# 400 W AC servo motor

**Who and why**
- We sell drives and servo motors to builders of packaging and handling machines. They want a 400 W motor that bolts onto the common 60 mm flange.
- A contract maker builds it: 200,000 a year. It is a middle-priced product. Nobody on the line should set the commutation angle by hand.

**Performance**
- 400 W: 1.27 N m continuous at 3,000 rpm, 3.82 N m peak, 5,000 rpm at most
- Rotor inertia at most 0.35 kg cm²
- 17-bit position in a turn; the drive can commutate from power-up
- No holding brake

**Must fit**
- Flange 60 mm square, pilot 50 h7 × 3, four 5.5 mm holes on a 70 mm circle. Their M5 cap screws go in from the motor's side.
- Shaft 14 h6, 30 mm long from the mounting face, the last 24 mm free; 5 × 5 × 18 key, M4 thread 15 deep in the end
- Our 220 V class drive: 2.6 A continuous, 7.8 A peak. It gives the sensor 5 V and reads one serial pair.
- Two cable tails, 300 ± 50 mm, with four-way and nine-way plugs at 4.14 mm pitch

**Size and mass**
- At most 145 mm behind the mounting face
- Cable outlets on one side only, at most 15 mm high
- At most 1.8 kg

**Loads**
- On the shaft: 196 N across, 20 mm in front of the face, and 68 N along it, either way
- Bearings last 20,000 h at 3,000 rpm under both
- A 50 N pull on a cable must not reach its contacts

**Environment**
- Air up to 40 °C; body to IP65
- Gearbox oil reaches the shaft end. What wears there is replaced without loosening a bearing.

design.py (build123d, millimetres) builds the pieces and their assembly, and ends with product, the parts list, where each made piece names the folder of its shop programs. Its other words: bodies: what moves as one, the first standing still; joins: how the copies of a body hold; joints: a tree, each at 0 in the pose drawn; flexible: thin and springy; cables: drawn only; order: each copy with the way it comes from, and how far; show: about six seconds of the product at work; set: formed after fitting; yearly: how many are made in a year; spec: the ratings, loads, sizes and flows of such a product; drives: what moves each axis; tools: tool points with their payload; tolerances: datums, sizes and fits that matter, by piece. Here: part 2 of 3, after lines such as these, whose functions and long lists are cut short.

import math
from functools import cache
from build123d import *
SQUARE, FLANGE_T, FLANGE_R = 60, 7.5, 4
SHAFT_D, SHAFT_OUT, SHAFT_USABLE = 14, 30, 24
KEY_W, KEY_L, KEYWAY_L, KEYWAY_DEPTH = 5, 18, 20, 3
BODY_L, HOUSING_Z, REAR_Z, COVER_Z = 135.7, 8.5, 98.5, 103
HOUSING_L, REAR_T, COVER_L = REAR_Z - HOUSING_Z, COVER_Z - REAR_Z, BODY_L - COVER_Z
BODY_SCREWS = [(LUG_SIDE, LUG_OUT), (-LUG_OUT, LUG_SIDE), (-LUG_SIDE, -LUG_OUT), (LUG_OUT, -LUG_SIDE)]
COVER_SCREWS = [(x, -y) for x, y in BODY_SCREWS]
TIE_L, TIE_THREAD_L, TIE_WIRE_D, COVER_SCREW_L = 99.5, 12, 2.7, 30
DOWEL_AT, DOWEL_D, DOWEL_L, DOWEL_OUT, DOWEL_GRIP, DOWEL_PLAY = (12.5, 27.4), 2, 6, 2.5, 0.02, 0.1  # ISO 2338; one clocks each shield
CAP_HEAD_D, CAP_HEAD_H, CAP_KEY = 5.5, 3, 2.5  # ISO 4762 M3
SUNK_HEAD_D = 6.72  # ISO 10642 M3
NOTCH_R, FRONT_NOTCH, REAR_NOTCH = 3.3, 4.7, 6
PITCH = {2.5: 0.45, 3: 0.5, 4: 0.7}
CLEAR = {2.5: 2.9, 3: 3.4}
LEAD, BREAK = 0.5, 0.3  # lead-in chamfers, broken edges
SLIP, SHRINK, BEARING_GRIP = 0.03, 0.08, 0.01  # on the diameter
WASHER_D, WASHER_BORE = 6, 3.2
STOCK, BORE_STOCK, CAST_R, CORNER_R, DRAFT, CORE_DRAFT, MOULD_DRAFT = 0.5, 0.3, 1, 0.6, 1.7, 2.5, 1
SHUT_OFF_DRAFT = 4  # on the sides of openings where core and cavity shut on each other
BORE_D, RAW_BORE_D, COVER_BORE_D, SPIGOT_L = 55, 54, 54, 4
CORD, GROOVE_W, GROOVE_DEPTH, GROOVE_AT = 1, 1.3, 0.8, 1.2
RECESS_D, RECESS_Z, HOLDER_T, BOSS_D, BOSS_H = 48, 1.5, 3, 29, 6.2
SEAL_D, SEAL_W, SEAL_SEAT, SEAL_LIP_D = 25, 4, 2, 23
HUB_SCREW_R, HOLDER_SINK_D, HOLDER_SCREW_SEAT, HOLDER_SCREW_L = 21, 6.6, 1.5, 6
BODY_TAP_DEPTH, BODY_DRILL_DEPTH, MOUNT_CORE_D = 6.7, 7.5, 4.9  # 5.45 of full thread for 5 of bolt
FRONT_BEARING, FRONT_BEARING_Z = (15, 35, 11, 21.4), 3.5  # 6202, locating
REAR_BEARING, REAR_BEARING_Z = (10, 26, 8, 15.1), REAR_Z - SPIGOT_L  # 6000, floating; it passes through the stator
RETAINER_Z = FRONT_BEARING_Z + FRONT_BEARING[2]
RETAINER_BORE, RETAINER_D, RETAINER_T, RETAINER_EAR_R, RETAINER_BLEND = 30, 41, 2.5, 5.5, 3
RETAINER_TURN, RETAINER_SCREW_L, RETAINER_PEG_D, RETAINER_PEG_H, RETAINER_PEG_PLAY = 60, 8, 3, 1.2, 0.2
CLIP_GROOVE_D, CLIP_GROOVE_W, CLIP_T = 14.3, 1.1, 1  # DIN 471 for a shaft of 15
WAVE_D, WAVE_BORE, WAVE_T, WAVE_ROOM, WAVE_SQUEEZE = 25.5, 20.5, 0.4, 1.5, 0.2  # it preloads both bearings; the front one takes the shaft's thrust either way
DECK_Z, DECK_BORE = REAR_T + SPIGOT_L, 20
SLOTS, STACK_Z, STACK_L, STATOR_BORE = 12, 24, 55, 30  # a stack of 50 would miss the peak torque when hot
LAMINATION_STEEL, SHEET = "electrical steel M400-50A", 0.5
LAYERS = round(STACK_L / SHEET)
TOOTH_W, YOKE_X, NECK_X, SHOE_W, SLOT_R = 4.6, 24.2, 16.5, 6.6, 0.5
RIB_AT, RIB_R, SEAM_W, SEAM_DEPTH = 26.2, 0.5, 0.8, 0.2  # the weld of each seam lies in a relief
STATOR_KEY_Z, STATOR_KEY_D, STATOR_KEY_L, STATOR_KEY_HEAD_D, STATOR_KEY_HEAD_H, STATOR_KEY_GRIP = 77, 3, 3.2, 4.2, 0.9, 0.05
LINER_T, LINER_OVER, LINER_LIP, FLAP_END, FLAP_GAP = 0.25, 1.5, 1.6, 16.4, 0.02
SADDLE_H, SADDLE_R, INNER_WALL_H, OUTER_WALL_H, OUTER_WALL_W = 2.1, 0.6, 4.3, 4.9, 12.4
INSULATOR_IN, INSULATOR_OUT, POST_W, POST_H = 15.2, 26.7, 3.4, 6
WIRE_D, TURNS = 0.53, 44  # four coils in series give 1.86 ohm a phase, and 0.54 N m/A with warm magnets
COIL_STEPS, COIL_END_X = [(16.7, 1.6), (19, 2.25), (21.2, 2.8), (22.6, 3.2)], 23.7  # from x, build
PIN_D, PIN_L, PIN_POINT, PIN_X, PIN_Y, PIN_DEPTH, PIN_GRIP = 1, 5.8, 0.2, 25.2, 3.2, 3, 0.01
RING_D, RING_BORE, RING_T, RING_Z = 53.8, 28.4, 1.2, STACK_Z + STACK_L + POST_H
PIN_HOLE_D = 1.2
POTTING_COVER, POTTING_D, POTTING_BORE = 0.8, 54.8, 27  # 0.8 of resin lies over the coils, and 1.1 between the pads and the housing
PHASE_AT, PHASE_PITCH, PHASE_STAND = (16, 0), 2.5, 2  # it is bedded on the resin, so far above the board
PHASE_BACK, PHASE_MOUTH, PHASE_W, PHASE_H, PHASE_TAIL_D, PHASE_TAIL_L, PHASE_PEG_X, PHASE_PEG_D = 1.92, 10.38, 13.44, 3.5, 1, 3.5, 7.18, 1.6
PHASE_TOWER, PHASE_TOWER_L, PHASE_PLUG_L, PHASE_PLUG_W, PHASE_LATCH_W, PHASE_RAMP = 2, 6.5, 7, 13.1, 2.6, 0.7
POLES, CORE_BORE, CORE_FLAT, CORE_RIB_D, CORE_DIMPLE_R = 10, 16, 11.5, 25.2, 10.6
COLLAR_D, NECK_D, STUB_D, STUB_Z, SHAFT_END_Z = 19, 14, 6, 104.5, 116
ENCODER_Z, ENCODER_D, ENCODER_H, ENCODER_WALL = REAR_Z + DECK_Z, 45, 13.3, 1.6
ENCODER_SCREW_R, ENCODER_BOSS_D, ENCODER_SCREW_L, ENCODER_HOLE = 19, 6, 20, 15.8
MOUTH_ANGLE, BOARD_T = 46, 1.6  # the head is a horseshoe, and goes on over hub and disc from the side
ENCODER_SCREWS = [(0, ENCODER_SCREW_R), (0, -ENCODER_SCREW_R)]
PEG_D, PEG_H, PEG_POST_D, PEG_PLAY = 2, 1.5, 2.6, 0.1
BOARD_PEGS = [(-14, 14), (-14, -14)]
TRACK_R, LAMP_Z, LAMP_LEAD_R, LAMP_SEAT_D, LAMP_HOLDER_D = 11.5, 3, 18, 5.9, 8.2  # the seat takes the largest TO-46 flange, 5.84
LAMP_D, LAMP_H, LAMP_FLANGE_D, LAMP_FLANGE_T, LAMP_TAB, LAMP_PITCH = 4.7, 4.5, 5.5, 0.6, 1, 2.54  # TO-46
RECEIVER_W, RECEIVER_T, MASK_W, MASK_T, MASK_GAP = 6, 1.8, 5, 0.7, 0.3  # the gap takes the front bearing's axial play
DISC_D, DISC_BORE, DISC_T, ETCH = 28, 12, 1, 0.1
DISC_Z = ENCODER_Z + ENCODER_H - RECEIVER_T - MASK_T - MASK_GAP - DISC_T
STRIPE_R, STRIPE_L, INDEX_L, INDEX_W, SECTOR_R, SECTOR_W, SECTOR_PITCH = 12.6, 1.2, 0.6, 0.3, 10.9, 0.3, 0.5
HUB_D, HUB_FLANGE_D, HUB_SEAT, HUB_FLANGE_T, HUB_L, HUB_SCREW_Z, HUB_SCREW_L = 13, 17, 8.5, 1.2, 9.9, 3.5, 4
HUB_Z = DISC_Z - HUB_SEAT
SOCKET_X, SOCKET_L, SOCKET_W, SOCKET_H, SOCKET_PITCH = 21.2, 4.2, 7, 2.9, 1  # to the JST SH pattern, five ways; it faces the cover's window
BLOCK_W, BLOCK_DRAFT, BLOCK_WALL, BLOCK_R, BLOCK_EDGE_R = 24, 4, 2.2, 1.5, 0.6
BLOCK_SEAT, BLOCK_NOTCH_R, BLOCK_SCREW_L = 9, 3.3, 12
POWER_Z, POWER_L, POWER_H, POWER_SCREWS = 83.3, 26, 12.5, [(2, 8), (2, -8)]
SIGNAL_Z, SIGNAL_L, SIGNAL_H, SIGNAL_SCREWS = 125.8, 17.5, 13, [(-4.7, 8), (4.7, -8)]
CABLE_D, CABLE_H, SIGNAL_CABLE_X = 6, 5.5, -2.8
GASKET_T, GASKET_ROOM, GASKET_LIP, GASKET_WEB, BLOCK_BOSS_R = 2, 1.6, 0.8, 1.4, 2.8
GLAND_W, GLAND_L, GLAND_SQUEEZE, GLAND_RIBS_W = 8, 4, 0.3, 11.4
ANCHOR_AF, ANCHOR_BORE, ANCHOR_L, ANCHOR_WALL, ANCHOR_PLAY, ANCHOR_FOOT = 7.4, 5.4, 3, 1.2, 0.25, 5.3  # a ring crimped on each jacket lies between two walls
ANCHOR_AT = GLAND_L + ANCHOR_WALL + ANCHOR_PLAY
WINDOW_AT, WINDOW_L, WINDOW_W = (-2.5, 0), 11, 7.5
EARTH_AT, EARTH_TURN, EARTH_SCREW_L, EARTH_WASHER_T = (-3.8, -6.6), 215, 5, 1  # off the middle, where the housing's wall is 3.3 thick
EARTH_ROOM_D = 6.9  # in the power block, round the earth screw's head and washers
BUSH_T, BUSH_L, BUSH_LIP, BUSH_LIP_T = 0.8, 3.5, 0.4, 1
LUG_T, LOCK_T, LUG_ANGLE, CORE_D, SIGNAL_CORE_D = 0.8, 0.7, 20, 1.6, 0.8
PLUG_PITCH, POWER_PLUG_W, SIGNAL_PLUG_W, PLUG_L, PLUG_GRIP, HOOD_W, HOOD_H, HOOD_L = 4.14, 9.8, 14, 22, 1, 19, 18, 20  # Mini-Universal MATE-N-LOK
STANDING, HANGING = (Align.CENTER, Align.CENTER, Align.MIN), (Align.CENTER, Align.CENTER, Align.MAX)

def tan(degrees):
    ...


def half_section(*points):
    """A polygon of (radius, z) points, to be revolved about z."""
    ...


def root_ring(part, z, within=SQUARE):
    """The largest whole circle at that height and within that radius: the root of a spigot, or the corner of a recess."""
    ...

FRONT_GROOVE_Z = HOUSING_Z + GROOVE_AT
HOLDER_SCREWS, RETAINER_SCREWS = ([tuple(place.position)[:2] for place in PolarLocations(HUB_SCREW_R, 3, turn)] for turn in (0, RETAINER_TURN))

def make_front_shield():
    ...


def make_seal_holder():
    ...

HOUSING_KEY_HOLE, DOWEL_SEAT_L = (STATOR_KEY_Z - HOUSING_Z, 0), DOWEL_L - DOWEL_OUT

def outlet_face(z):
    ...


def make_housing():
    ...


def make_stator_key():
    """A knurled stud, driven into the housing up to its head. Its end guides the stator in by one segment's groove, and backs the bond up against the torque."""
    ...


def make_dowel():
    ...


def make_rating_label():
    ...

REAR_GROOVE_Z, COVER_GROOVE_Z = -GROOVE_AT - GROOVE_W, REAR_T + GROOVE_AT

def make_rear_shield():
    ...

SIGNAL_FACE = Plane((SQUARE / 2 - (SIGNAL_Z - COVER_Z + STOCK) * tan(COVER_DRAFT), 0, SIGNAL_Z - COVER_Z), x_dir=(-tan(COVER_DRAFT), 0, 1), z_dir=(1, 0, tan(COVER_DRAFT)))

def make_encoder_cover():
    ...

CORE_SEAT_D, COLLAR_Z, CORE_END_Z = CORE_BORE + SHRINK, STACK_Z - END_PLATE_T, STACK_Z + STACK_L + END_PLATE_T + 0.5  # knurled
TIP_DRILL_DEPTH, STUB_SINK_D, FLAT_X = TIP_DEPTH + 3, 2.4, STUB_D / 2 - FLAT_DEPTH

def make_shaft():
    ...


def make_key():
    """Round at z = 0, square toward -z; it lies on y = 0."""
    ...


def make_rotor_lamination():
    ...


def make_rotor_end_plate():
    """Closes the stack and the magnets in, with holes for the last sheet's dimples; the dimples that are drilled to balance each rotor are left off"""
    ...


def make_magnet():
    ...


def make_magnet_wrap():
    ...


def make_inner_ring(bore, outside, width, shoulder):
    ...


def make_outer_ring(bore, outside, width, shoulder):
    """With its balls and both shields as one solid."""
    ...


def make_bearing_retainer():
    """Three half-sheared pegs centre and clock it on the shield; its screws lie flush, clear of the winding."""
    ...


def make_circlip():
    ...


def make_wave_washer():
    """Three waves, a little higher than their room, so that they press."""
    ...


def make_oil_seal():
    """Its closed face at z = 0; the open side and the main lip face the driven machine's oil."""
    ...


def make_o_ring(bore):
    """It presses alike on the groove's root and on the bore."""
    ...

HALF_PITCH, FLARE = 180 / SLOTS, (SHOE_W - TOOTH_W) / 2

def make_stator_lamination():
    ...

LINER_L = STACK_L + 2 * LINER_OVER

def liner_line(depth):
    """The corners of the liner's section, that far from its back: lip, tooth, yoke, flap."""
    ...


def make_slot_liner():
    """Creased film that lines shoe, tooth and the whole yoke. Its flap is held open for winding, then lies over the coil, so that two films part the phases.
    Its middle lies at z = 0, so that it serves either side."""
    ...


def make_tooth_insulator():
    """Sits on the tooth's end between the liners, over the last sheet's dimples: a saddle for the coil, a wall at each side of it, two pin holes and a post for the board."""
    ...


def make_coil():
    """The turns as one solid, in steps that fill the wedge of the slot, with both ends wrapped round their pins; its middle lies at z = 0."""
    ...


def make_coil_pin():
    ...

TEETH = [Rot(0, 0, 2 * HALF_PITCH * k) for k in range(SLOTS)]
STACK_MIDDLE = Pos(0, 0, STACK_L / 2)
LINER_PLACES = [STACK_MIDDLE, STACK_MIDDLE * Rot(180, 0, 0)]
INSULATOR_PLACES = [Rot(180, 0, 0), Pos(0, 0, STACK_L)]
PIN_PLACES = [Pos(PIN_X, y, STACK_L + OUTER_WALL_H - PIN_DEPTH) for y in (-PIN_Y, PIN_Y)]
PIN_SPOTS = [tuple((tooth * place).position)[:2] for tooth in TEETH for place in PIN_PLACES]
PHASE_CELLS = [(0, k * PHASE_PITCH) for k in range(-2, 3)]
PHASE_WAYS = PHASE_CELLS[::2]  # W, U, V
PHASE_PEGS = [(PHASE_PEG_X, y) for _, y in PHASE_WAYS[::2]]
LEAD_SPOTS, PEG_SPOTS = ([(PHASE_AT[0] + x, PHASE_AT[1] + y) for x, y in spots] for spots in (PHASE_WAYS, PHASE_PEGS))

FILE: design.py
def make_potting():
    """Resin cast under vacuum round a stepped mandrel. It fills the slots, caps the coils at both ends and buries the connection board with its pins and pads,
    so that solid insulation lies between all of them and the frame. Its finest gaps are left empty"""
    on_tooth, gap = (Align.MIN, Align.CENTER, Align.CENTER), 0.05
    bore, skirt, yoke = STATOR_BORE / 2 + gap, INSULATOR_OUT + gap, YOKE_X - LINER_T - gap
    pin_top = STACK_L + OUTER_WALL_H - PIN_DEPTH + PIN_L
    front, step, top = -SADDLE_H - COIL_STEPS[-1][1] - POTTING_COVER, STACK_L + OUTER_WALL_H, STACK_L + POST_H + RING_T + PHASE_STAND
    with BuildPart() as tooth:  # what one wound tooth keeps free of resin
        for start, build in COIL_STEPS:
            with BuildSketch(Plane.YZ.offset(start)):
                RectangleRounded(TOOTH_W + 2 * (LINER_T + build), STACK_L + 2 * (SADDLE_H + build), SADDLE_R + build)
            extrude(amount=COIL_END_X - start)
        with Locations((NECK_X - 2, 0, 0)):  # shoe, lips and inner walls; tooth and saddles
            Box(3, 2 * liner_line(LINER_T + gap)[0][1], STACK_L + 2 * INNER_WALL_H, align=on_tooth)
            Box(PIN_X - NECK_X + 2, TOOTH_W + 2 * (LINER_T + gap), STACK_L + 2 * (SADDLE_H + gap), align=on_tooth)
        with PolarLocations(FLAP_END - gap, 1, HALF_PITCH):  # two flaps
            Box(RIB_AT - FLAP_END, 2 * (FLAP_GAP + LINER_T + gap), LINER_L + 2 * gap, align=on_tooth)
        with Locations((COIL_STEPS[-1][0] + BREAK, 0, STACK_L / 2 + OUTER_WALL_H)):  # the coil's ends
            Box(PIN_X - COIL_STEPS[-1][0], 2 * (PIN_Y + WIRE_D), 2 * (WIRE_D + 2 * gap), align=on_tooth)
        with Locations((YOKE_X - gap, 0, 0)):  # posts
            Box(skirt + gap - YOKE_X, POST_W + 2 * gap, STACK_L + 2 * POST_H, align=on_tooth)
        with Locations((PIN_X, PIN_Y, STACK_L / 2), (PIN_X, -PIN_Y, STACK_L / 2)):
            Cylinder(PIN_D / 2 + WIRE_D + gap, POST_H, align=STANDING)
            Cylinder(PIN_D / 2 + gap, pin_top - STACK_L, align=STANDING)
    with BuildPart() as potting:
        revolve(half_section((bore, front), (INSULATOR_OUT - 2 * gap, front), (INSULATOR_OUT - 2 * gap, STACK_L), (POTTING_D / 2, STACK_L), (POTTING_D / 2, top),
                             (POTTING_BORE / 2, top), (POTTING_BORE / 2, step), (bore, step)), Axis.Z)
        with BuildSketch(Plane.XY.offset(-OUTER_WALL_H - gap)):  # yoke and outer walls
            Circle(skirt)
            RegularPolygon(yoke, SLOTS, major_radius=False, rotation=HALF_PITCH, mode=Mode.SUBTRACT)
        extrude(amount=STACK_L + 2 * (OUTER_WALL_H + gap), mode=Mode.SUBTRACT)
        with BuildSketch(Plane.XY.offset(STACK_L + POST_H)):  # board
            Circle(RING_D / 2)
            Circle(RING_BORE / 2, mode=Mode.SUBTRACT)
        extrude(amount=RING_T, mode=Mode.SUBTRACT)
        with BuildSketch(Plane.XY.offset(top)):  # the socket's tails and pegs
            for spots, size in ((LEAD_SPOTS, PHASE_TAIL_D), (PEG_SPOTS, PHASE_PEG_D)):
                with Locations(*spots):
                    Circle(size / 2 + gap)
        extrude(amount=-PHASE_TAIL_L, mode=Mode.SUBTRACT)
        with Locations(*[STACK_MIDDLE * place for place in TEETH]):
            add(tooth.part, mode=Mode.SUBTRACT)
    return potting.part


def make_connection_board():
    with BuildPart() as board:
        with BuildSketch():
            Circle(RING_D / 2)
            Circle(RING_BORE / 2, mode=Mode.SUBTRACT)
            with Locations(*PIN_SPOTS, *LEAD_SPOTS):
                Circle(PIN_HOLE_D / 2, mode=Mode.SUBTRACT)
            with Locations(*PEG_SPOTS):
                Circle((PHASE_PEG_D + PEG_PLAY) / 2, mode=Mode.SUBTRACT)
        extrude(amount=RING_T)
    return board.part


def phase_towers(size):
    """The contacts' towers, seen from the mouth; two cut corners on the first key the plug."""
    with BuildSketch(Plane.YZ.offset(PHASE_MOUTH)) as towers:
        with Locations(*[(y, PHASE_H / 2) for _, y in PHASE_CELLS]):
            Rectangle(size, size)
        chamfer(towers.vertices().group_by(Axis.X)[0], size / 4)
    return towers.sketch


def make_phase_socket():
    """Its underside lies on z = 0; the plug's latch catches behind the ramp on top."""
    towers = phase_towers(PHASE_TOWER + PEG_PLAY)
    with BuildPart() as socket:
        with Locations((PHASE_BACK, 0, 0)):
            Box(PHASE_MOUTH - PHASE_BACK, PHASE_W, PHASE_H, align=(Align.MIN, Align.CENTER, Align.MIN))
        extrude(towers, amount=PHASE_TOWER_L, dir=(-1, 0, 0), mode=Mode.SUBTRACT)
        with BuildSketch(Plane.XZ):
            with Locations((PHASE_MOUTH, PHASE_H)):
                Polygon((0, 0), (-2, PHASE_RAMP), (-2.5, PHASE_RAMP), (-2.5, 0), align=None)
        extrude(amount=PHASE_LATCH_W / 2, both=True)
        with Locations(*PHASE_PEGS):
            Cylinder(PHASE_PEG_D / 2, PHASE_STAND + RING_T, align=HANGING)
        for _, y in PHASE_WAYS:
            with BuildLine() as tail:
                FilletPolyline((0, y, -PHASE_TAIL_L), (0, y, PHASE_H / 2), (PHASE_BACK, y, PHASE_H / 2), radius=PHASE_TAIL_D)
            with BuildSketch(Plane.XY.offset(-PHASE_TAIL_L)):
                with Locations((0, y)):
                    Circle(PHASE_TAIL_D / 2)
            sweep(path=tail.wire())
    return socket.part


def make_phase_plug():
    """Drawn as it sits in the socket; its end and the latch's thumb pad stand out of the housing."""
    towers = phase_towers(PHASE_TOWER)
    with BuildPart() as plug:
        with Locations((PHASE_MOUTH, 0, PHASE_H / 2)):
            Box(PHASE_PLUG_L, PHASE_PLUG_W, PHASE_H, align=(Align.MIN, Align.CENTER, Align.CENTER))
        extrude(towers, amount=PHASE_TOWER_L - LEAD, dir=(-1, 0, 0))
        with BuildSketch(Plane.XZ):
            with Locations((PHASE_MOUTH, PHASE_H)):
                Polygon((2.5, 0), (3.5, 0), (3.5, 0.8), (6.8, 1.2), (6.8, 1.9), (3.5, 1.4), (-4.2, 1.4), (-4.2, 0.9), (-3.2, 0.2), (-2.55, 0.2), (-2.55, 0.8), (2.5, 0.8), align=None)
        extrude(amount=PHASE_LATCH_W / 2, both=True)
    return plug.part


# ---------------------------------------------------------------- encoder

LAMP_LEADS = [(-LAMP_LEAD_R, side * LAMP_PITCH / 2) for side in (-1, 1)]
LAMP_HOLE_D = 0.8


@cache
def encoder_mouth():
    """The way for hub and disc, open toward +x. The gap gauge and the key for the hub's screw go in by it too."""
    neck, reach = ENCODER_HOLE / 2, ENCODER_D / 2 + 2
    with BuildPart() as mouth:
        with BuildSketch(Plane.XY.offset(ENCODER_H)):
            Circle(neck)
            Polygon((0, -neck), (neck / tan(MOUTH_ANGLE), -neck), (reach, -reach * tan(MOUTH_ANGLE)), (reach, reach * tan(MOUTH_ANGLE)), (neck / tan(MOUTH_ANGLE), neck), (0, neck), align=None)
        extrude(amount=-ENCODER_H - PEG_H, taper=SHUT_OFF_DRAFT)
    return mouth.part


def make_encoder_body():
    """A horseshoe with a pilot and a clocking peg below; inside it the lamp's holder, two screw bosses and two posts with pegs for the board."""
    foot, mouth = ENCODER_D / 2 - ENCODER_H * tan(MOULD_DRAFT), encoder_mouth()
    pilot, draft = (DECK_BORE - PEG_PLAY) / 2, ENCODER_H * tan(MOULD_DRAFT)
    with BuildPart() as body:
        revolve(half_section((0, 0), (pilot - ENCODER_WALL, 0), (pilot - ENCODER_WALL + 0.1, -PEG_H), (pilot - BREAK, -PEG_H), (pilot, BREAK - PEG_H), (pilot, 0), (foot, 0),
                             (ENCODER_D / 2, ENCODER_H), (ENCODER_D / 2 - ENCODER_WALL, ENCODER_H), (foot - ENCODER_WALL, ENCODER_WALL), (0, ENCODER_WALL)), Axis.Z)
        fillet(root_ring(body, ENCODER_WALL), CORNER_R)
        with BuildSketch(Plane.XY.offset(ENCODER_H)):  # bosses and posts run into the wall
            for spots, size in ((ENCODER_SCREWS, ENCODER_BOSS_D), (BOARD_PEGS, PEG_POST_D)):
                with Locations(*[Location((x, y), math.degrees(math.atan2(y, x))) * Pos(size / 2, 0) for x, y in spots]):
                    SlotCenterToCenter(size, size)
            Circle(ENCODER_D / 2 - ENCODER_WALL / 2, mode=Mode.INTERSECT)
        extrude(amount=ENCODER_WALL / 2 - ENCODER_H, taper=-MOULD_DRAFT)
        with Locations(*[(x, y, ENCODER_H) for x, y in BOARD_PEGS], Location((-ENCODER_SCREW_R, 0, 0), (180, 0, 0))):
            Cone(PEG_D / 2, PEG_D / 2 - 0.1, PEG_H, align=STANDING)
        with Locations(*ENCODER_SCREWS):
            Cone(CLEAR[2.5] / 2, CLEAR[2.5] / 2 + draft / 2, ENCODER_H, align=STANDING, mode=Mode.SUBTRACT)
        with BuildSketch(Plane.XY.offset(ENCODER_WALL)):
            with Locations((-TRACK_R, 0)):
                Circle(LAMP_HOLDER_D / 2)
        extrude(amount=LAMP_H, taper=MOULD_DRAFT)
        with Locations((-TRACK_R, 0, LAMP_Z)):
            Cylinder(LAMP_SEAT_D / 2, LAMP_H, align=STANDING, mode=Mode.SUBTRACT)
        with BuildSketch(Plane.XY.offset(ENCODER_WALL + LAMP_H)):  # way for the lamp's legs and tab
            with Locations((-TRACK_R - LAMP_D / 2, 0)):
                SlotCenterToCenter(LAMP_D, LAMP_PITCH + 1.1)
        extrude(amount=-LAMP_H, taper=MOULD_DRAFT, mode=Mode.SUBTRACT)
        add(mouth, mode=Mode.SUBTRACT)
    return body.part


def make_lamp():
    """A can with its flange, tab and collimating lens; its legs are bent out and up, round the disc, to the board."""
    dip, reach, top = -1, TRACK_R - LAMP_LEAD_R, ENCODER_H + BOARD_T + 0.8 - LAMP_Z
    with BuildPart() as lamp:
        Cylinder(LAMP_D / 2, LAMP_H - 1, align=STANDING)
        Cylinder(LAMP_FLANGE_D / 2, LAMP_FLANGE_T, align=STANDING)
        Box(LAMP_FLANGE_D / 2 + LAMP_TAB, LAMP_TAB, LAMP_FLANGE_T, align=(Align.MAX, Align.CENTER, Align.MIN))
        with Locations((0, 0, LAMP_H - 2.2)):
            Sphere(2.2)
        for _, y in LAMP_LEADS:
            with BuildLine() as leg:
                FilletPolyline((0, y, 0), (0, y, dip), (reach, y, dip), (reach, y, top), radius=0.6)
            with BuildSketch():
                with Locations((0, y)):
                    Circle(0.225)
            sweep(path=leg.wire())
    return lamp.part


HUB_PILOT_R = (DISC_BORE - SLIP) / 2
HUB_SLEEVE = [(HUB_D / 2 - BREAK, 0), (HUB_D / 2, BREAK), (HUB_D / 2, HUB_SEAT - HUB_FLANGE_T), (HUB_FLANGE_D / 2, HUB_SEAT - HUB_FLANGE_T), (HUB_FLANGE_D / 2, HUB_SEAT)]
HUB_PILOT = [(HUB_PILOT_R - BREAK, HUB_L), (HUB_PILOT_R, HUB_L - BREAK), (HUB_PILOT_R, HUB_SEAT), (HUB_FLANGE_D / 2, HUB_SEAT)]


def make_disc_hub():
    """It slides along the shaft's stub to set the gap to the mask; a set screw on the stub's flat clocks and holds it."""
    with BuildPart() as hub:
        revolve(half_section(*HUB_SLEEVE, *HUB_PILOT[-2::-1], (STUB_D / 2, HUB_L), (STUB_D / 2, BREAK), (STUB_D / 2 + BREAK, 0)), Axis.Z)
        with BuildSketch(Plane.YZ):
            with Locations((0, HUB_SCREW_Z)):
                Circle(3 / 2)
        extrude(amount=HUB_D, mode=Mode.SUBTRACT)
    return hub.part


def make_code_disc():
    """Glass, etched with position stripes, one index mark and three commutation tracks for five pole pairs."""
    pairs = POLES // 2
    with BuildPart() as disc:
        Cylinder(DISC_D / 2, DISC_T, align=STANDING)
        Hole(DISC_BORE / 2)
        with BuildSketch(Plane.XY.offset(DISC_T)):
            with PolarLocations(STRIPE_R, 64):
                Rectangle(STRIPE_L, STRIPE_L / 2)
            with Locations((TRACK_R, 0)):  # index, once a turn
                Rectangle(INDEX_L, INDEX_W)
        extrude(amount=-ETCH, mode=Mode.SUBTRACT)
        for track in range(3):
            r = SECTOR_R - SECTOR_PITCH * track
            band = half_section((r - SECTOR_W, DISC_T - ETCH), (r, DISC_T - ETCH), (r, DISC_T), (r - SECTOR_W, DISC_T))
            revolve([Rot(0, 0, (360 * pair + 120 * track) / pairs) * band.face() for pair in range(pairs)], Axis.Z, 180 / pairs, mode=Mode.SUBTRACT)
    return disc.part


def make_plate(width, thickness):
    """The receiver and its mask: squares that hang below z = 0."""
    with BuildPart() as plate:
        Box(width, width, thickness, align=HANGING)
    return plate.part


def make_encoder_board():
    with BuildPart() as board:
        with BuildSketch():
            Circle(ENCODER_D / 2)
            for spots, size in ((ENCODER_SCREWS, CLEAR[2.5]), (BOARD_PEGS, PEG_D + PEG_PLAY), (LAMP_LEADS, LAMP_HOLE_D)):
                with Locations(*spots):
                    Circle(size / 2, mode=Mode.SUBTRACT)
        extrude(amount=BOARD_T)
    return board.part


SOCKET_WALL, LEAD_PLUG_OUT, LEAD_PLUG_GRIP = 0.5, 2, 0.02


def plug_nose(high):
    """It points toward -x from x = 0; a step on one side keys it."""
    length = SOCKET_L - 1
    with BuildPart() as nose:
        Box(length, SOCKET_W - 2 * SOCKET_WALL, high, align=(Align.MAX, Align.CENTER, Align.CENTER))
        with Locations((0, SOCKET_W / 2 - SOCKET_WALL, high / 2)):
            Box(length, 2 * SOCKET_WALL, 2 * SOCKET_WALL, align=(Align.MAX, Align.CENTER, Align.CENTER), mode=Mode.SUBTRACT)
    return nose.part


def make_board_socket():
    mouth = plug_nose(SOCKET_H - 2 * SOCKET_WALL)
    with BuildPart() as socket:
        Box(SOCKET_L, SOCKET_W, SOCKET_H, align=(Align.MAX, Align.CENTER, Align.MIN))
        with Locations((0, 0, SOCKET_H / 2)):
            add(mouth, mode=Mode.SUBTRACT)
    return socket.part


def make_lead_plug():
    nose = plug_nose(SOCKET_H - 2 * SOCKET_WALL + LEAD_PLUG_GRIP)
    with BuildPart() as plug:
        add(nose)
        Box(LEAD_PLUG_OUT, SOCKET_W, SOCKET_H - 0.2, align=(Align.MIN, Align.CENTER, Align.CENTER))
    return plug.part


# ---------------------------------------------------------------- cable outlets and plugs

POWER_EXIT = Plane((-POWER_L / 2, 0, 0), x_dir=(0, 1, 0), z_dir=(1, 0, 0))  # at the foot of the wall, looking in
SIGNAL_EXIT = Plane((SIGNAL_CABLE_X, -BLOCK_W / 2, 0), x_dir=(-1, 0, 0), z_dir=(0, 1, 0))


def screw_bays(length, screws, radius, z):
    """A bay round each screw that opens to the side, or to the corner if the screw stands in one."""
    with BuildSketch(Plane.XY.offset(z)) as bays:
        for x, y in screws:
            out = math.copysign(2 * radius, y)
            if length / 2 - abs(x) > 2 * BLOCK_NOTCH_R:
                with Locations((x, y + out)):
                    SlotCenterToCenter(4 * radius, 2 * radius, rotation=90)
            else:
                with Locations((x + math.copysign(2 * radius, x), y + out)):
                    RectangleRounded(6 * radius, 6 * radius, radius)
    return bays.sketch


def gland_arch(exit_plane, width):
    """The arch over the cable, open toward the motor."""
    flare = CABLE_H * tan(BLOCK_DRAFT)
    with BuildSketch(exit_plane) as arch:
        with BuildLine():
            Polyline((width / 2, CABLE_H), (width / 2 + flare, 0), (-width / 2 - flare, 0), (-width / 2, CABLE_H))
            ThreePointArc((-width / 2, CABLE_H), (0, CABLE_H + width / 2), (width / 2, CABLE_H))
        make_face()
    return arch.sketch


def anchor_arch(exit_plane):
    """The arch that takes the anchor ring by its flats, so that the cable can't twist."""
    half, flare = (ANCHOR_AF + ANCHOR_PLAY) / 2, CABLE_H * tan(MOULD_DRAFT)
    with BuildSketch(exit_plane) as arch:
        Polygon((-half - flare, 0), (half + flare, 0), (half, CABLE_H + half * tan(30)), (0, CABLE_H + 2 * half * tan(30)), (-half, CABLE_H + half * tan(30)), align=None)
    return arch.sketch


def along_cable(exit_plane, start, end, width, z):
    """A level rectangle under the cable, from start to end inside the block's wall."""
    with BuildSketch(Plane.XY.offset(z)) as strip:
        with Locations(Location(exit_plane.origin, math.degrees(math.atan2(exit_plane.z_dir.Y, exit_plane.z_dir.X))) * Pos((start + end) / 2, 0)):
            RectangleRounded(end - start, width, CORNER_R)
    return strip.sketch


def cable_pocket(arch, exit_plane, start, end):
    """A length of an arch, with draft on both ends."""
    with BuildPart() as pocket:
        extrude(arch, amount=BLOCK_W, dir=exit_plane.z_dir)
        extrude(along_cable(exit_plane, start, end, BLOCK_W, 0), amount=POWER_H, dir=(0, 0, 1), taper=MOULD_DRAFT, mode=Mode.INTERSECT)
    return pocket.part


def block_outside(length, height):
    with BuildPart() as outside:
        with BuildSketch():
            RectangleRounded(length, BLOCK_W, BLOCK_R)
        extrude(amount=height, taper=BLOCK_DRAFT)
    return outside.part


def earth_room():
    """The earth screw's washers float on it, as the block does on its own screws: wall and boss stand back from them."""
    with BuildPart() as room:
        with BuildSketch():
            with Locations(EARTH_AT):
                Circle(EARTH_ROOM_D / 2)
        extrude(amount=ANCHOR_FOOT, taper=MOULD_DRAFT)
    return room.part


def block_hollow(length, height, screws, exit_plane, rooms=()):
    """All that is cored from below: the room for the leads, the gasket's step, the screw holes, the cable's arch, the pockets for its gland and its anchor ring, and any further rooms."""
    outside, wall_end, ring_end = block_outside(length, height), GLAND_L + ANCHOR_WALL, ANCHOR_AT + ANCHOR_L + ANCHOR_PLAY
    pockets = [cable_pocket(gland_arch(exit_plane, GLAND_W), exit_plane, -GLAND_L, GLAND_L), cable_pocket(anchor_arch(exit_plane), exit_plane, wall_end, ring_end)]
    with BuildPart() as hollow:
        with BuildSketch():
            RectangleRounded(length - 2 * BLOCK_WALL, BLOCK_W - 2 * BLOCK_WALL, BLOCK_R)
        extrude(amount=height - BLOCK_WALL, taper=BLOCK_DRAFT)
        fillet(hollow.edges().group_by(Axis.Z)[-1], CORNER_R)
        extrude(screw_bays(length, screws, BLOCK_BOSS_R, 0), amount=height, dir=(0, 0, 1), taper=-MOULD_DRAFT, mode=Mode.SUBTRACT)
        extrude(screw_bays(length, screws, BLOCK_NOTCH_R + 1.2, BLOCK_SEAT - BLOCK_WALL), amount=height, dir=(0, 0, 1), taper=-MOULD_DRAFT, mode=Mode.SUBTRACT)
        # two ribs hold the gland in, and end in the wall that takes the cable's pull; behind it they hang from the roof, round the ring
        extrude(along_cable(exit_plane, -GLAND_L, wall_end, GLAND_RIBS_W, 0), amount=height, dir=(0, 0, 1), taper=-MOULD_DRAFT, mode=Mode.SUBTRACT)
        extrude(along_cable(exit_plane, 0, ring_end + ANCHOR_WALL, GLAND_RIBS_W - 2 * BREAK, ANCHOR_FOOT), amount=height, dir=(0, 0, 1), taper=-MOULD_DRAFT, mode=Mode.SUBTRACT)
        with BuildSketch():
            RectangleRounded(length - 2 * GASKET_LIP, BLOCK_W - 2 * GASKET_LIP, BLOCK_R - GASKET_LIP)
        extrude(amount=GASKET_ROOM, taper=BLOCK_DRAFT)
        with Locations(*screws):
            Cone(CLEAR[3] / 2 + 0.1, CLEAR[3] / 2, BLOCK_SEAT, align=STANDING)
        extrude(gland_arch(exit_plane, CABLE_D + ANCHOR_PLAY), amount=ring_end + ANCHOR_WALL + LEAD, dir=exit_plane.z_dir)
        add([*pockets, *rooms])
        add(outside, mode=Mode.INTERSECT)
    return hollow.part


def make_block(length, height, screws, exit_plane, rooms=()):
    outside, hollow = block_outside(length, height), block_hollow(length, height, screws, exit_plane, rooms)
    with BuildPart() as block:
        add(outside)
        fillet(block.edges().group_by(Axis.Z)[-1], BLOCK_EDGE_R)
        extrude(screw_bays(length, screws, BLOCK_NOTCH_R, height), amount=height - BLOCK_SEAT, dir=(0, 0, -1), taper=BLOCK_DRAFT / 2, mode=Mode.SUBTRACT)
        add(hollow, mode=Mode.SUBTRACT)
    return block.part


def make_power_block():
    return make_block(POWER_L, POWER_H, POWER_SCREWS, POWER_EXIT, [earth_room()])


def make_encoder_block():
    return make_block(SIGNAL_L, SIGNAL_H, SIGNAL_SCREWS, SIGNAL_EXIT)


def make_gasket(length, screws, exit_plane):
    """A flat frame, squeezed by a fifth; on it the gland that fills the arch and seals round the cable."""
    outside = block_outside(length, POWER_H)
    edge = GASKET_LIP + 0.15
    with BuildPart() as gasket:
        with BuildSketch():
            RectangleRounded(length - 2 * edge, BLOCK_W - 2 * edge, BLOCK_R)
            RectangleRounded(length - 2 * edge - 2 * GASKET_WEB, BLOCK_W - 2 * edge - 2 * GASKET_WEB, BLOCK_R, mode=Mode.SUBTRACT)
            with Locations(*screws):
                Circle(BLOCK_BOSS_R)
                Circle(CLEAR[3] / 2, mode=Mode.SUBTRACT)
        extrude(amount=GASKET_T)
        extrude(gland_arch(exit_plane, GLAND_W + 2 * GLAND_SQUEEZE), amount=GLAND_L, dir=exit_plane.z_dir)
        add(outside, mode=Mode.INTERSECT)
        with BuildSketch(exit_plane):
            with Locations((0, CABLE_H)):
                Circle(CABLE_D / 2)
        extrude(amount=GLAND_L, mode=Mode.SUBTRACT)
    return gasket.part


def make_power_gasket():
    return make_gasket(POWER_L, POWER_SCREWS, POWER_EXIT)


def make_encoder_gasket():
    """With a bush that lines the cover's window; the lead plug passes through it."""
    frame = make_gasket(SIGNAL_L, SIGNAL_SCREWS, SIGNAL_EXIT)
    with BuildPart() as gasket:
        add(frame)
        for grow, height in ((BUSH_LIP, BUSH_LIP_T), (0, -BUSH_L)):
            with BuildSketch():
                with Locations(WINDOW_AT):
                    SlotOverall(WINDOW_L + 2 * grow, WINDOW_W + 2 * grow, rotation=90)
            extrude(amount=height)
        with BuildSketch():
            with Locations(WINDOW_AT):
                SlotOverall(WINDOW_L - 2 * BUSH_T, WINDOW_W - 2 * BUSH_T, rotation=90)
        extrude(amount=BUSH_L, both=True, mode=Mode.SUBTRACT)
    return gasket.part


def make_anchor_ring():
    """A ferrule as crimped to a hexagon, 0.3 deep into the jacket."""
    with BuildPart() as ring:
        with BuildSketch():
            RegularPolygon(ANCHOR_AF / 2, 6, major_radius=False, rotation=30)
            Circle(ANCHOR_BORE / 2, mode=Mode.SUBTRACT)
        extrude(amount=ANCHOR_L)
    return ring.part


LUG_BARREL = Plane((-4, 0, 1.4), x_dir=(0, 1, 0), z_dir=(-1, 0, tan(LUG_ANGLE)))
LUG_BARREL_L = 3.5


def make_earth_lug():
    with BuildPart() as lug:
        with BuildSketch():
            Circle(2.8)
            Rectangle(4.6, 2.4, align=(Align.MAX, Align.CENTER))
            Circle(WASHER_BORE / 2, mode=Mode.SUBTRACT)
        extrude(amount=LUG_T)
        with BuildSketch(LUG_BARREL):
            Circle(1.3)
        extrude(amount=LUG_BARREL_L)
    return lug.part


def make_washer(thickness):
    """The lock washer is drawn without its teeth"""
    with BuildPart() as washer:
        Cylinder(WASHER_D / 2, thickness, align=STANDING)
        Hole(WASHER_BORE / 2)
    return washer.part


def make_plug(ways, width):
    """Square, with its wires at z = 0, a finger grip round its foot, one rounded tower a contact, and a latch on +x."""
    body = 0.55 * PLUG_L
    with BuildPart() as plug:
        Box(width, width, body, align=STANDING)
        Box(width + 2 * PLUG_GRIP, width + 2 * PLUG_GRIP, PLUG_GRIP, align=STANDING)
        with BuildSketch(Plane.XY.offset(body)):
            with GridLocations(PLUG_PITCH, PLUG_PITCH, ways, ways):
                RectangleRounded(3.7, 3.7, 0.7)
                Circle(1.1, mode=Mode.SUBTRACT)
        extrude(amount=PLUG_L - body)
        with BuildSketch(Plane.XZ):
            with Locations((width / 2, 0)):
                Polygon((0, 9), (1.8, 9), (1.8, 4), (3, 4), (3, 18), (1.8, 19), (0.8, 17), (1.8, 17), (1.8, 11), (0, 11), align=None)
        extrude(amount=1.8, both=True)
    return plug.part


def make_plug_hood():
    """The encoder plug's clamp hood: the cable enters at z = 0, under a saddle with two screws and nuts that face opposite ways; two windows take the plug's grip."""
    with BuildPart() as hood:
        with BuildSketch(Plane.YZ):
            Polygon((-5.5, 0), (5.5, 0), (6, 8), (HOOD_H / 2, 11), (HOOD_H / 2, HOOD_L), (-HOOD_H / 2, HOOD_L), (-HOOD_H / 2, 11), (-6, 8), align=None)
        extrude(amount=HOOD_W / 2, both=True)
        fillet(hood.edges().filter_by(Axis.Z), 1)
        for side in (-1, 1):
            face = Plane((0, 0, 4), x_dir=(side, 0, 0), z_dir=(0, side, 0))
            with BuildSketch(face):
                with Locations((6, 0)):
                    Circle(2.4)
                with Locations((-6, 0)):
                    RegularPolygon(2.5, 6, major_radius=False, rotation=30)
            extrude(amount=7)
            with BuildSketch(face.offset(7)):
                with Locations((6, 0)):
                    RegularPolygon(1, 6, major_radius=False)
                with Locations((-6, 0)):
                    Circle(1.25)
            extrude(amount=-1, mode=Mode.SUBTRACT)
            with Locations((0, side * HOOD_H / 2, HOOD_L)):
                Box(12, 2, 2, align=HANGING, mode=Mode.SUBTRACT)
        Hole(CABLE_D / 2, HOOD_L / 2)
    return hood.part


# ---------------------------------------------------------------- screws

def make_screw(size, length, head_d, head_h, key=None):
    """Head on z = 0, shank toward -z; a hexagon socket of that key, or else a pan head with a cross recess."""
    with BuildPart() as screw:
        Cylinder(head_d / 2, head_h, align=STANDING)
        fillet(screw.edges().sort_by(Axis.Z)[-1], 0.1 * size if key else 0.5 * head_h)
        Cylinder(size / 2, length, align=HANGING)
        chamfer(screw.edges().sort_by(Axis.Z)[0], 0.12 * size)
        with BuildSketch(Plane.XY.offset(head_h)):
            if key:
                RegularPolygon(key / 2, 6, major_radius=False)
            else:
                Rectangle(size, 0.25 * size)
                Rectangle(0.25 * size, size)
        extrude(amount=-0.55 * head_h, mode=Mode.SUBTRACT)
    return screw.part


def make_cap_screw(length):  # ISO 4762 M3
    return make_screw(3, length, CAP_HEAD_D, CAP_HEAD_H, CAP_KEY)


CAP_SOCKET_DEPTH, TIE_POINT = 1.6, 0.4


def make_tie_bolt():
    """The head of an M3 cap screw on a long shank, whose end is pointed and rolled up to the thread's size."""
    with BuildPart() as bolt:
        Cylinder(CAP_HEAD_D / 2, CAP_HEAD_H, align=STANDING)
        chamfer(bolt.edges().sort_by(Axis.Z)[-1], BREAK)
        Cylinder(TIE_WIRE_D / 2, TIE_L, align=HANGING)
        with Locations((0, 0, -TIE_L)):
            Cylinder(3 / 2, TIE_THREAD_L, align=STANDING)
        chamfer(bolt.edges().sort_by(Axis.Z)[0], TIE_POINT)
        with BuildSketch(Plane.XY.offset(CAP_HEAD_H)):
            RegularPolygon(CAP_KEY / 2, 6, major_radius=False)
        extrude(amount=-CAP_SOCKET_DEPTH, mode=Mode.SUBTRACT)
    return bolt.part


def make_pan_screw(size, length):  # ISO 7045
    return make_screw(size, length, *{2.5: (5, 2.1), 3: (5.6, 2.4)}[size])


def make_flush_screw(length, head_d, key):
    """M3, its top on z = 0: countersunk to ISO 10642, or without a head a set screw to ISO 4026."""
    with BuildPart() as screw:
        Cylinder(3 / 2, length, align=HANGING)
        chamfer(screw.edges().sort_by(Axis.Z)[0], 0.36)
        if head_d:
            Cone(0, head_d / 2, head_d / 2, align=HANGING)
        with BuildSketch():
            RegularPolygon(key / 2, 6, major_radius=False)
        extrude(amount=-1.3, mode=Mode.SUBTRACT)
    return screw.part


# ---------------------------------------------------------------- places

MOTOR = Location((0, 0, SQUARE / 2), (-90, 0, 0))


def at(z, x=0, y=0):
    return MOTOR * Pos(x, y, z)


HOLDER_PLACE = at(RECESS_Z) * Rot(180, 0, 0)
POWER_PLACE = MOTOR * outlet_face(POWER_Z).location
EARTH_PLACE = POWER_PLACE * Location(EARTH_AT, EARTH_TURN)
SIGNAL_PLACE = at(COVER_Z) * SIGNAL_FACE.location
PHASE_PLACE = at(RING_Z + RING_T + PHASE_STAND, *PHASE_AT)
ENCODER_PLACE = at(ENCODER_Z)
BOARD_PLACE = ENCODER_PLACE * Pos(0, 0, ENCODER_H)
SOCKET_PLACE = BOARD_PLACE * Pos(SOCKET_X, 0, BOARD_T)
POWER_PLUG_PLACE = Location((-59, 152, POWER_PLUG_W / 2 + PLUG_GRIP), (-90, 0, -90))
HOOD_PLACE = Location((-50, 96, HOOD_H / 2), (-90, 0, 0))

if __name__ == "__main__":
    stator_lamination, rotor_lamination, magnet, body_o_ring = make_stator_lamination(), make_rotor_lamination(), make_magnet(), make_o_ring(BORE_D)
    end_plate, tie_bolt, cover_screw, dowel, anchor_ring = make_rotor_end_plate(), make_tie_bolt(), make_cap_screw(COVER_SCREW_L), make_dowel(), make_anchor_ring()
    holder_screw, block_screw, encoder_screw = make_pan_screw(3, HOLDER_SCREW_L), make_pan_screw(3, BLOCK_SCREW_L), make_pan_screw(2.5, ENCODER_SCREW_L)
    retainer_screw = make_flush_screw(RETAINER_SCREW_L, SUNK_HEAD_D, 2)
    teeth = [at(STACK_Z) * tooth for tooth in TEETH]
    assembly = Compound(children=[
        at(HOUSING_Z) * make_housing(),  # Housing-1
        at(0) * make_front_shield(),  # Front shield-1

        at(REAR_Z) * make_rear_shield(),  # Rear shield-1
        at(COVER_Z) * make_encoder_cover(),  # Encoder cover-1
        at(HOUSING_Z + HOUSING_L / 2, -SQUARE / 2) * Rot(0, -90, 0) * make_rating_label(),  # Rating label-1
        *[at(COVER_Z, x, y) * tie_bolt for x, y in BODY_SCREWS],  # Tie bolt
        *[at(z, *DOWEL_AT) * dowel for z in (HOUSING_Z - DOWEL_OUT, REAR_Z - DOWEL_SEAT_L)],  # Dowel
        MOTOR * outlet_face(STATOR_KEY_Z).location * make_stator_key(),  # Stator key-1
        *[at(BODY_L - REAR_NOTCH, x, y) * cover_screw for x, y in COVER_SCREWS],  # Cover screw
        *[at(z + GROOVE_W / 2) * body_o_ring for z in (FRONT_GROOVE_Z, REAR_Z + REAR_GROOVE_Z)],  # Body O-ring
        at(REAR_Z + COVER_GROOVE_Z + GROOVE_W / 2) * make_o_ring(COVER_BORE_D),  # Cover O-ring-1
        HOLDER_PLACE * make_seal_holder(),  # Seal holder-1
        HOLDER_PLACE * Pos(0, 0, SEAL_SEAT) * make_oil_seal(),  # Oil seal-1
        *[HOLDER_PLACE * Pos(x, y, HOLDER_SCREW_SEAT) * holder_screw for x, y in HOLDER_SCREWS],  # Holder screw
        *[tooth * Pos(0, 0, layer * SHEET) * stator_lamination for tooth in teeth for layer in range(LAYERS)],  # Stator lamination
        *[tooth * place * make_slot_liner() for tooth in teeth for place in LINER_PLACES],  # Slot liner
        *[tooth * place * make_tooth_insulator() for tooth in teeth for place in INSULATOR_PLACES],  # Tooth insulator
        *[tooth * place * make_coil_pin() for tooth in teeth for place in PIN_PLACES],  # Coil pin
        *[tooth * STACK_MIDDLE * make_coil() for tooth in teeth],  # Coil
        at(STACK_Z) * make_potting(),  # Potting-1
        at(RING_Z) * make_connection_board(),  # Connection board-1
        PHASE_PLACE * make_phase_socket(),  # Phase socket-1
        PHASE_PLACE * make_phase_plug(),  # Phase plug-1
        at(0) * make_shaft(),  # Shaft-1
        at(KEYWAY_L - SHAFT_OUT, 0, KEYWAY_DEPTH - SHAFT_D / 2) * make_key(),  # Key-1
        *[at(STACK_Z + layer * SHEET) * rotor_lamination for layer in range(LAYERS)],  # Rotor lamination
        *[at(z) * end_plate for z in (COLLAR_Z, STACK_Z + STACK_L)],  # Rotor end plate
        *[at(STACK_Z) * Rot(0, 0, 360 / POLES * pole) * magnet for pole in range(POLES)],  # Magnet
        at(STACK_Z) * make_magnet_wrap(),  # Magnet wrap-1
        at(FRONT_BEARING_Z) * make_inner_ring(*FRONT_BEARING),  # Front bearing inner ring-1
        at(FRONT_BEARING_Z) * make_outer_ring(*FRONT_BEARING),  # Front bearing outer ring-1
        at(FRONT_BEARING_Z - CLIP_T) * make_circlip(),  # Circlip-1
        at(RETAINER_Z) * make_bearing_retainer(),  # Bearing retainer-1
        *[at(RETAINER_Z + RETAINER_T, x, y) * retainer_screw for x, y in RETAINER_SCREWS],  # Retainer screw
        at(REAR_BEARING_Z) * make_inner_ring(*REAR_BEARING),  # Rear bearing inner ring-1
        at(REAR_BEARING_Z) * make_outer_ring(*REAR_BEARING),  # Rear bearing outer ring-1
        at(REAR_BEARING_Z + REAR_BEARING[2] - WAVE_SQUEEZE / 2) * make_wave_washer(),  # Wave washer-1
        ENCODER_PLACE * make_encoder_body(),  # Encoder body-1
        ENCODER_PLACE * Pos(-TRACK_R, 0, LAMP_Z) * make_lamp(),  # Encoder lamp-1
        at(HUB_Z) * make_disc_hub(),  # Disc hub-1
        at(DISC_Z) * make_code_disc(),  # Code disc-1
        at(HUB_Z + HUB_SCREW_Z, FLAT_X + HUB_SCREW_L) * Rot(0, 90, 0) * make_flush_screw(HUB_SCREW_L, None, 1.5),  # Hub screw-1
        BOARD_PLACE * make_encoder_board(),  # Encoder board-1
        BOARD_PLACE * Pos(-TRACK_R, 0) * make_plate(RECEIVER_W, RECEIVER_T),  # Photo receiver-1
        BOARD_PLACE * Pos(-TRACK_R, 0, -RECEIVER_T) * make_plate(MASK_W, MASK_T),  # Encoder mask-1
        *[BOARD_PLACE * Pos(x, y, BOARD_T) * encoder_screw for x, y in ENCODER_SCREWS],  # Encoder screw
        SOCKET_PLACE * make_board_socket(),  # Board socket-1
        SOCKET_PLACE * Pos(0, 0, SOCKET_H / 2) * make_lead_plug(),  # Lead plug-1
        POWER_PLACE * make_power_gasket(),  # Power gasket-1
        POWER_PLACE * make_power_block(),  # Power block-1
        SIGNAL_PLACE * make_encoder_gasket(),  # Encoder gasket-1
        SIGNAL_PLACE * make_encoder_block(),  # Encoder block-1
        *[place * Pos(x, y, BLOCK_SEAT) * block_screw for place, screws in ((POWER_PLACE, POWER_SCREWS), (SIGNAL_PLACE, SIGNAL_SCREWS)) for x, y in screws],  # Block screw
        EARTH_PLACE * make_earth_lug(),  # Earth lug-1
        EARTH_PLACE * Pos(0, 0, LUG_T) * make_washer(EARTH_WASHER_T),  # Earth washer-1
        EARTH_PLACE * Pos(0, 0, LUG_T + EARTH_WASHER_T) * make_washer(LOCK_T),  # Lock washer-1
        EARTH_PLACE * Pos(0, 0, LUG_T + EARTH_WASHER_T + LOCK_T) * make_pan_screw(3, EARTH_SCREW_L),  # Earth screw-1
        *[place * way.location * Pos(0, CABLE_H, ANCHOR_AT) * anchor_ring for place, way in ((POWER_PLACE, POWER_EXIT), (SIGNAL_PLACE, SIGNAL_EXIT))],  # Anchor ring
        POWER_PLUG_PLACE * make_plug(2, POWER_PLUG_W),  # Power plug-1
        HOOD_PLACE * make_plug_hood(),  # Plug hood-1
        HOOD_PLACE * Pos(0, 0, HOOD_L) * make_plug(3, SIGNAL_PLUG_W),  # Encoder plug-1
    ])


# ---------------------------------------------------------------- the product

def copies(piece, count, first=1):
    return [f"{piece}-{n}" for n in range(first, first + count)]


def put(names, way=None, travel=None, **more):
    step = {"put": [names] if isinstance(names, str) else names, **more}
    return {**step, "from": way, "travel": travel} if way else step


def waypoint(place, point, heading):
    """A point of a cable and its heading there, given in the frame of that place."""
    start = (place * Pos(*point)).position
    way = ((place * Pos(*point) * Pos(*heading)).position - start).normalized()
    return ["frame", [round(v, 2) for v in start], [round(v, 3) for v in way]]


def run(first, points, last):
    """A smooth cable from one waypoint through free points to another."""
    spots = [Vector(*p) for p in (first[1], *points, last[1])]
    middle = [waypoint(Location(), tuple(b), tuple((b - a).normalized() + (c - b).normalized())) for a, b, c in zip(spots, spots[1:], spots[2:])]
    return [first, *middle, last]


FRONT, REAR, SIDE, FAR_SIDE, UP = [0, -1, 0], [0, 1, 0], [1, 0, 0], [-1, 0, 0], [0, 0, 1]
SIGNAL_OUT = waypoint(SIGNAL_PLACE, (0, 0, 0), (0, 0, 1))[2]
STACKS = [copies("Stator lamination", LAYERS, tooth * LAYERS + 1) for tooth in range(SLOTS)]
CORE, END_PLATES, MAGNETS, COILS = copies("Rotor lamination", LAYERS), copies("Rotor end plate", 2), copies("Magnet", POLES), copies("Coil", SLOTS)
LINERS, INSULATORS, PINS = ([copies(piece, 2, 2 * tooth + 1) for tooth in range(SLOTS)] for piece in ("Slot liner", "Tooth insulator", "Coil pin"))


def stacking(sheets):
    return [put(sheets[0]), *[put(sheet, REAR, 2) for sheet in sheets[1:]]]


def segment_steps(tooth):
    """Line and wind one tooth; its sheets come from the die as a stack."""
    liners = [put(liner, waypoint(MOTOR * TEETH[tooth], (0, 0, 0), (0, side, 0))[2], 8) for liner, side in zip(LINERS[tooth], (1, -1))]
    return {"group": f"segment {tooth + 1}", "steps": [*stacking(STACKS[tooth]), *liners, put(INSULATORS[tooth][0], FRONT, 8), put(INSULATORS[tooth][1], REAR, 8),
                                                       put(PINS[tooth], REAR, 8), put(COILS[tooth], in_place="wound")]}


POWER_JACKET_END, SIGNAL_JACKET_END = (ANCHOR_AT + ANCHOR_L - size / 2 for size in (POWER_L, BLOCK_W))
POWER_TAIL = waypoint(POWER_PLUG_PLACE, (0, 0, -10), (0, 0, 1))
CORE_LAY, ARCH_X, ARCH_Z, EARTH_LOOP_Z = 0.55 * CORE_D, 2.2, 7.2, 9.3  # the cores in the jacket, and the crests of their bows in the power block


def phase_lead(way, across, up, finish):
    """From the jacket's end in a bow to its contact in the phase plug."""
    y = PHASE_WAYS[way][1]
    return {"d": CORE_D, "finish": finish, "through": [
        waypoint(POWER_PLACE, (POWER_JACKET_END, across * CORE_LAY, CABLE_H + up * CORE_LAY), (1, 0, 0)),
        waypoint(POWER_PLACE, (ARCH_X, -y / 2, ARCH_Z - (up < 0)), (1, 0.4 * (1 - way), 0)),
        waypoint(PHASE_PLACE, (PHASE_MOUTH + PHASE_PLUG_L, y, PHASE_H / 2), (-1, 0, 0))]}


def earth_lead():
    """It runs past its lug and loops back: 10 of slack against the phases' 2, so that it is the last core to come taut."""
    return {"d": CORE_D, "finish": "#7fb31c plastic", "through": [
        waypoint(POWER_PLACE, (POWER_JACKET_END, -CORE_LAY, CABLE_H + CORE_LAY), (1, 0, 0)),
        waypoint(POWER_PLACE, (ARCH_X, -2.2, EARTH_LOOP_Z), (1, 0, 0)),
        waypoint(POWER_PLACE, (ARCH_X + 3, -2.2, CABLE_H + 1), (0, 0, -1)),
        waypoint(EARTH_PLACE * LUG_BARREL.location, (0, 0, LUG_BARREL_L), (0, 0, -1))]}


def signal_lead(way, finish):
    """From the jacket's end through the cover's window to the lead plug, in a bow that is slack enough for plugging in before the gasket is seated."""
    side = (way - 2) * SOCKET_PITCH
    return {"d": SIGNAL_CORE_D, "finish": finish, "through": [
        waypoint(SIGNAL_PLACE, (SIGNAL_CABLE_X + side, SIGNAL_JACKET_END, CABLE_H), (0, 1, 0)),
        waypoint(SIGNAL_PLACE, (SIGNAL_CABLE_X + side, 2.5 + side / 2, CABLE_H - 2.5), (0, 0, -1)),
        waypoint(SOCKET_PLACE, (LEAD_PLUG_OUT, -side, SOCKET_H / 2), (-1, 0, 0))]}


def plug_lead(x, y, finish):
    """A core between the jacket and its contact in the power plug."""
    return {"d": CORE_D, "finish": finish, "through": [waypoint(POWER_PLUG_PLACE, (x * CORE_D * 0.6, y * CORE_D * 0.6, -10), (0, 0, 1)),
                                                       waypoint(POWER_PLUG_PLACE, (x * PLUG_PITCH / 2, y * PLUG_PITCH / 2, 0), (0, 0, 1))]}


def bearing(series, bore, outside, width, _):
    """Clearance C3, since the k6 journal and the hot rotor use up the normal one; the grease is for the frame's heat."""
    return {"bought": f"deep-groove ball bearing {series}-2Z/C3, {bore} x {outside} x {width}, polyurea grease for 150 C", "material": "bearing steel 100Cr6", "finish": "steel"}


BLACK = "#2b2b2e paint"
product = {
    "name": "AC servo motor, 400 W, 60 mm flange",
    "yearly": 200000,
    "pieces": {
        "Housing": {"folder": "housing", "material": "aluminium 6063-T6", "finish": BLACK},
        "Front shield": {"folder": "front_shield", "material": "aluminium A380", "finish": "aluminium",  # its turned faces are bright and its rim is painted black
                         "threads": [{"male": False, "d": 3, "pitch": PITCH[3], "from": [x, y, HOUSING_Z], "to": [x, y, HOUSING_Z - BODY_TAP_DEPTH]} for x, y in BODY_SCREWS]},
        "Seal holder": {"folder": "seal_holder", "material": "aluminium A380", "finish": BLACK},
        "Tie bolt": {"folder": "tie_bolt", "material": "bolt steel 23MnB4", "finish": "blackened steel",
                     "threads": [{"male": True, "d": 3, "pitch": PITCH[3], "from": [0, 0, -TIE_L], "to": [0, 0, TIE_THREAD_L - TIE_L]}]},
        "Stator key": {"folder": "stator_key", "material": "cold-heading steel C10C", "finish": "zinc steel"},
        "Rear shield": {"folder": "rear_shield", "material": "aluminium A380", "finish": BLACK},
        "Encoder cover": {"folder": "encoder_cover", "material": "aluminium A380", "finish": BLACK},
        "Rating label": {"folder": "rating_label", "material": "PET", "finish": "#c8c8c8 plastic"},
        "Shaft": {"folder": "shaft", "material": "steel C45", "finish": "steel"},
        "Stator lamination": {"folder": "stator_lamination", "material": LAMINATION_STEEL, "finish": "steel"},
        "Rotor lamination": {"folder": "rotor_lamination", "material": LAMINATION_STEEL, "finish": "steel"},
        "Rotor end plate": {"folder": "rotor_end_plate", "material": "brass C260", "finish": "brass"},
        "Slot liner": {"folder": "slot_liner", "material": "PET", "finish": "#efe8d2 plastic", "set": True},
        "Tooth insulator": {"folder": "tooth_insulator", "material": "PBT-GF30 V0", "finish": "#e6e0cc plastic"},
        "Coil pin": {"folder": "coil_pin", "material": "brass C260", "finish": "tin"},
        "Connection board": {"folder": "connection_board", "material": "FR4", "finish": "green plastic"},
        "Bearing retainer": {"folder": "bearing_retainer", "material": "structural steel S355", "finish": "zinc steel"},
        "Encoder body": {"folder": "encoder_body", "material": "PPS-GF40", "finish": "black plastic"},
        "Disc hub": {"folder": "disc_hub", "material": "aluminium 6061-T6", "finish": "aluminium"},
        "Encoder board": {"folder": "encoder_board", "material": "FR4", "finish": "green plastic"},
        "Power block": {"folder": "power_block", "material": "PBT-GF30 V0", "finish": "#2b2b2e plastic"},
        "Encoder block": {"folder": "encoder_block", "material": "PBT-GF30 V0", "finish": "#2b2b2e plastic"},
        "Power gasket": {"folder": "power_gasket", "material": "rubber NBR", "finish": "black rubber"},
        "Encoder gasket": {"folder": "encoder_gasket", "material": "rubber NBR", "finish": "black rubber"},
        "Coil": {"bought": f"enamelled copper winding wire {WIRE_D}, class F, {TURNS} turns wound on the tooth, 2.6 A", "material": "copper", "finish": "copper", "grams": 11.7},
        "Potting": {"bought": "epoxy potting resin, class F, 18 kV/mm", "material": "epoxy", "finish": "clear", "grams": 31},
        "Magnet": {"bought": "NdFeB N42SH loaf magnet 55 x 6.6 x 2.8, nickel plated", "material": "NdFeB", "finish": "nickel", "grams": 7.3},
        "Magnet wrap": {"bought": "glass fibre banding tape with epoxy, 0.2", "material": "glass fibre", "finish": "#c9c48e plastic", "grams": 1.9},
        "Key": {"bought": "parallel key DIN 6885 AB 5 x 5 x 18", "material": "steel C45", "finish": "steel", "grams": 3.4},
        "Front bearing inner ring": bearing(6202, *FRONT_BEARING),
        "Front bearing outer ring": bearing(6202, *FRONT_BEARING),
        "Rear bearing inner ring": bearing(6000, *REAR_BEARING),
        "Rear bearing outer ring": bearing(6000, *REAR_BEARING),
        "Dowel": {"bought": f"ISO2338 {DOWEL_D}x{DOWEL_L}"},
        "Circlip": {"bought": "circlip DIN 471 15 x 1", "material": "spring steel", "finish": "blackened steel", "grams": 0.7, "flexible": True},
        "Wave washer": {"bought": "wave spring washer for a 6000 bearing, 25.5 x 20.5 x 0.4, free height 2.3, 90 N at 1.5", "material": "spring steel", "finish": "blackened steel", "grams": 0.5, "flexible": True},
        "Oil seal": {"bought": "rotary shaft seal 15 x 25 x 4 FKM", "material": "rubber FKM", "finish": "#5e2f29 rubber", "grams": 2.5},
        "Body O-ring": {"bought": f"ORING {BORE_D - 2 * CORD}x{CORD}"},
        "Cover O-ring": {"bought": f"ORING {COVER_BORE_D - 2 * CORD}x{CORD}"},
        "Code disc": {"bought": "glass code disc 28 x 12 x 1, 1024 lines, one index mark, UVW tracks for ten poles", "material": "glass", "finish": "clear", "grams": 1.3},
        "Encoder mask": {"bought": "glass reticle 5 x 5 x 0.7", "material": "glass", "finish": "clear", "grams": 0.05},
        "Encoder lamp": {"bought": "point-source infrared LED 850 nm for encoders, collimated to 1.5 degrees, TO-46, 20 mA, rated 125 C", "finish": "brass", "grams": 0.3},
        "Photo receiver": {"bought": "phased-array photodiode chip 6 x 6 with amplifiers, 400 kHz: sine, cosine, index, UVW; 3.3 V 15 mA, rated 120 C", "finish": "black plastic", "grams": 0.1},
        "Board socket": {"bought": "side-entry socket CJT A1001WR-S-5P to the JST SH pattern, 5 ways, 1 A, rated 105 C", "material": "PA6", "finish": "#efe8d2 plastic", "grams": 0.1},
        "Lead plug": {"bought": "plug CJT A1001H-5P to the JST SH pattern, 5 ways, 1 A, rated 105 C", "material": "PA6", "finish": "white plastic", "grams": 0.1},
        "Earth lug": {"bought": "ring terminal M3 for 20 AWG, tinned copper", "material": "copper", "finish": "tin", "grams": 0.4},
        "Phase socket": {"bought": "Molex Nano-Fit right-angle header 105313, 5 ways with 3 gold-plated contacts, 250 V 8 A, rated 115 C", "material": "PA6", "finish": "black plastic", "grams": 0.7},
        "Phase plug": {"bought": "Molex Nano-Fit receptacle 105307, 5 ways with 3 gold-plated contacts, 20 AWG, 250 V 8 A, rated 115 C", "material": "PA6", "finish": "black plastic", "grams": 0.5},
        "Anchor ring": {"bought": "crimp ferrule for 6 mm cable, 3 long, tinned brass", "material": "brass C260", "finish": "tin", "grams": 0.6},
        "Earth washer": {"bought": "plain washer 3.2 x 6 x 1", "material": "mild steel S235", "finish": "zinc steel", "grams": 0.2},
        "Lock washer": {"bought": "serrated lock washer DIN 6798 A 3.2", "material": "spring steel", "finish": "zinc steel", "grams": 0.1},
        # the plugs are drawn without their contacts
        "Power plug": {"bought": "Mini-Universal MATE-N-LOK plug, 4 ways, 600 V 9 A", "material": "PA6", "finish": "white plastic", "grams": 3},
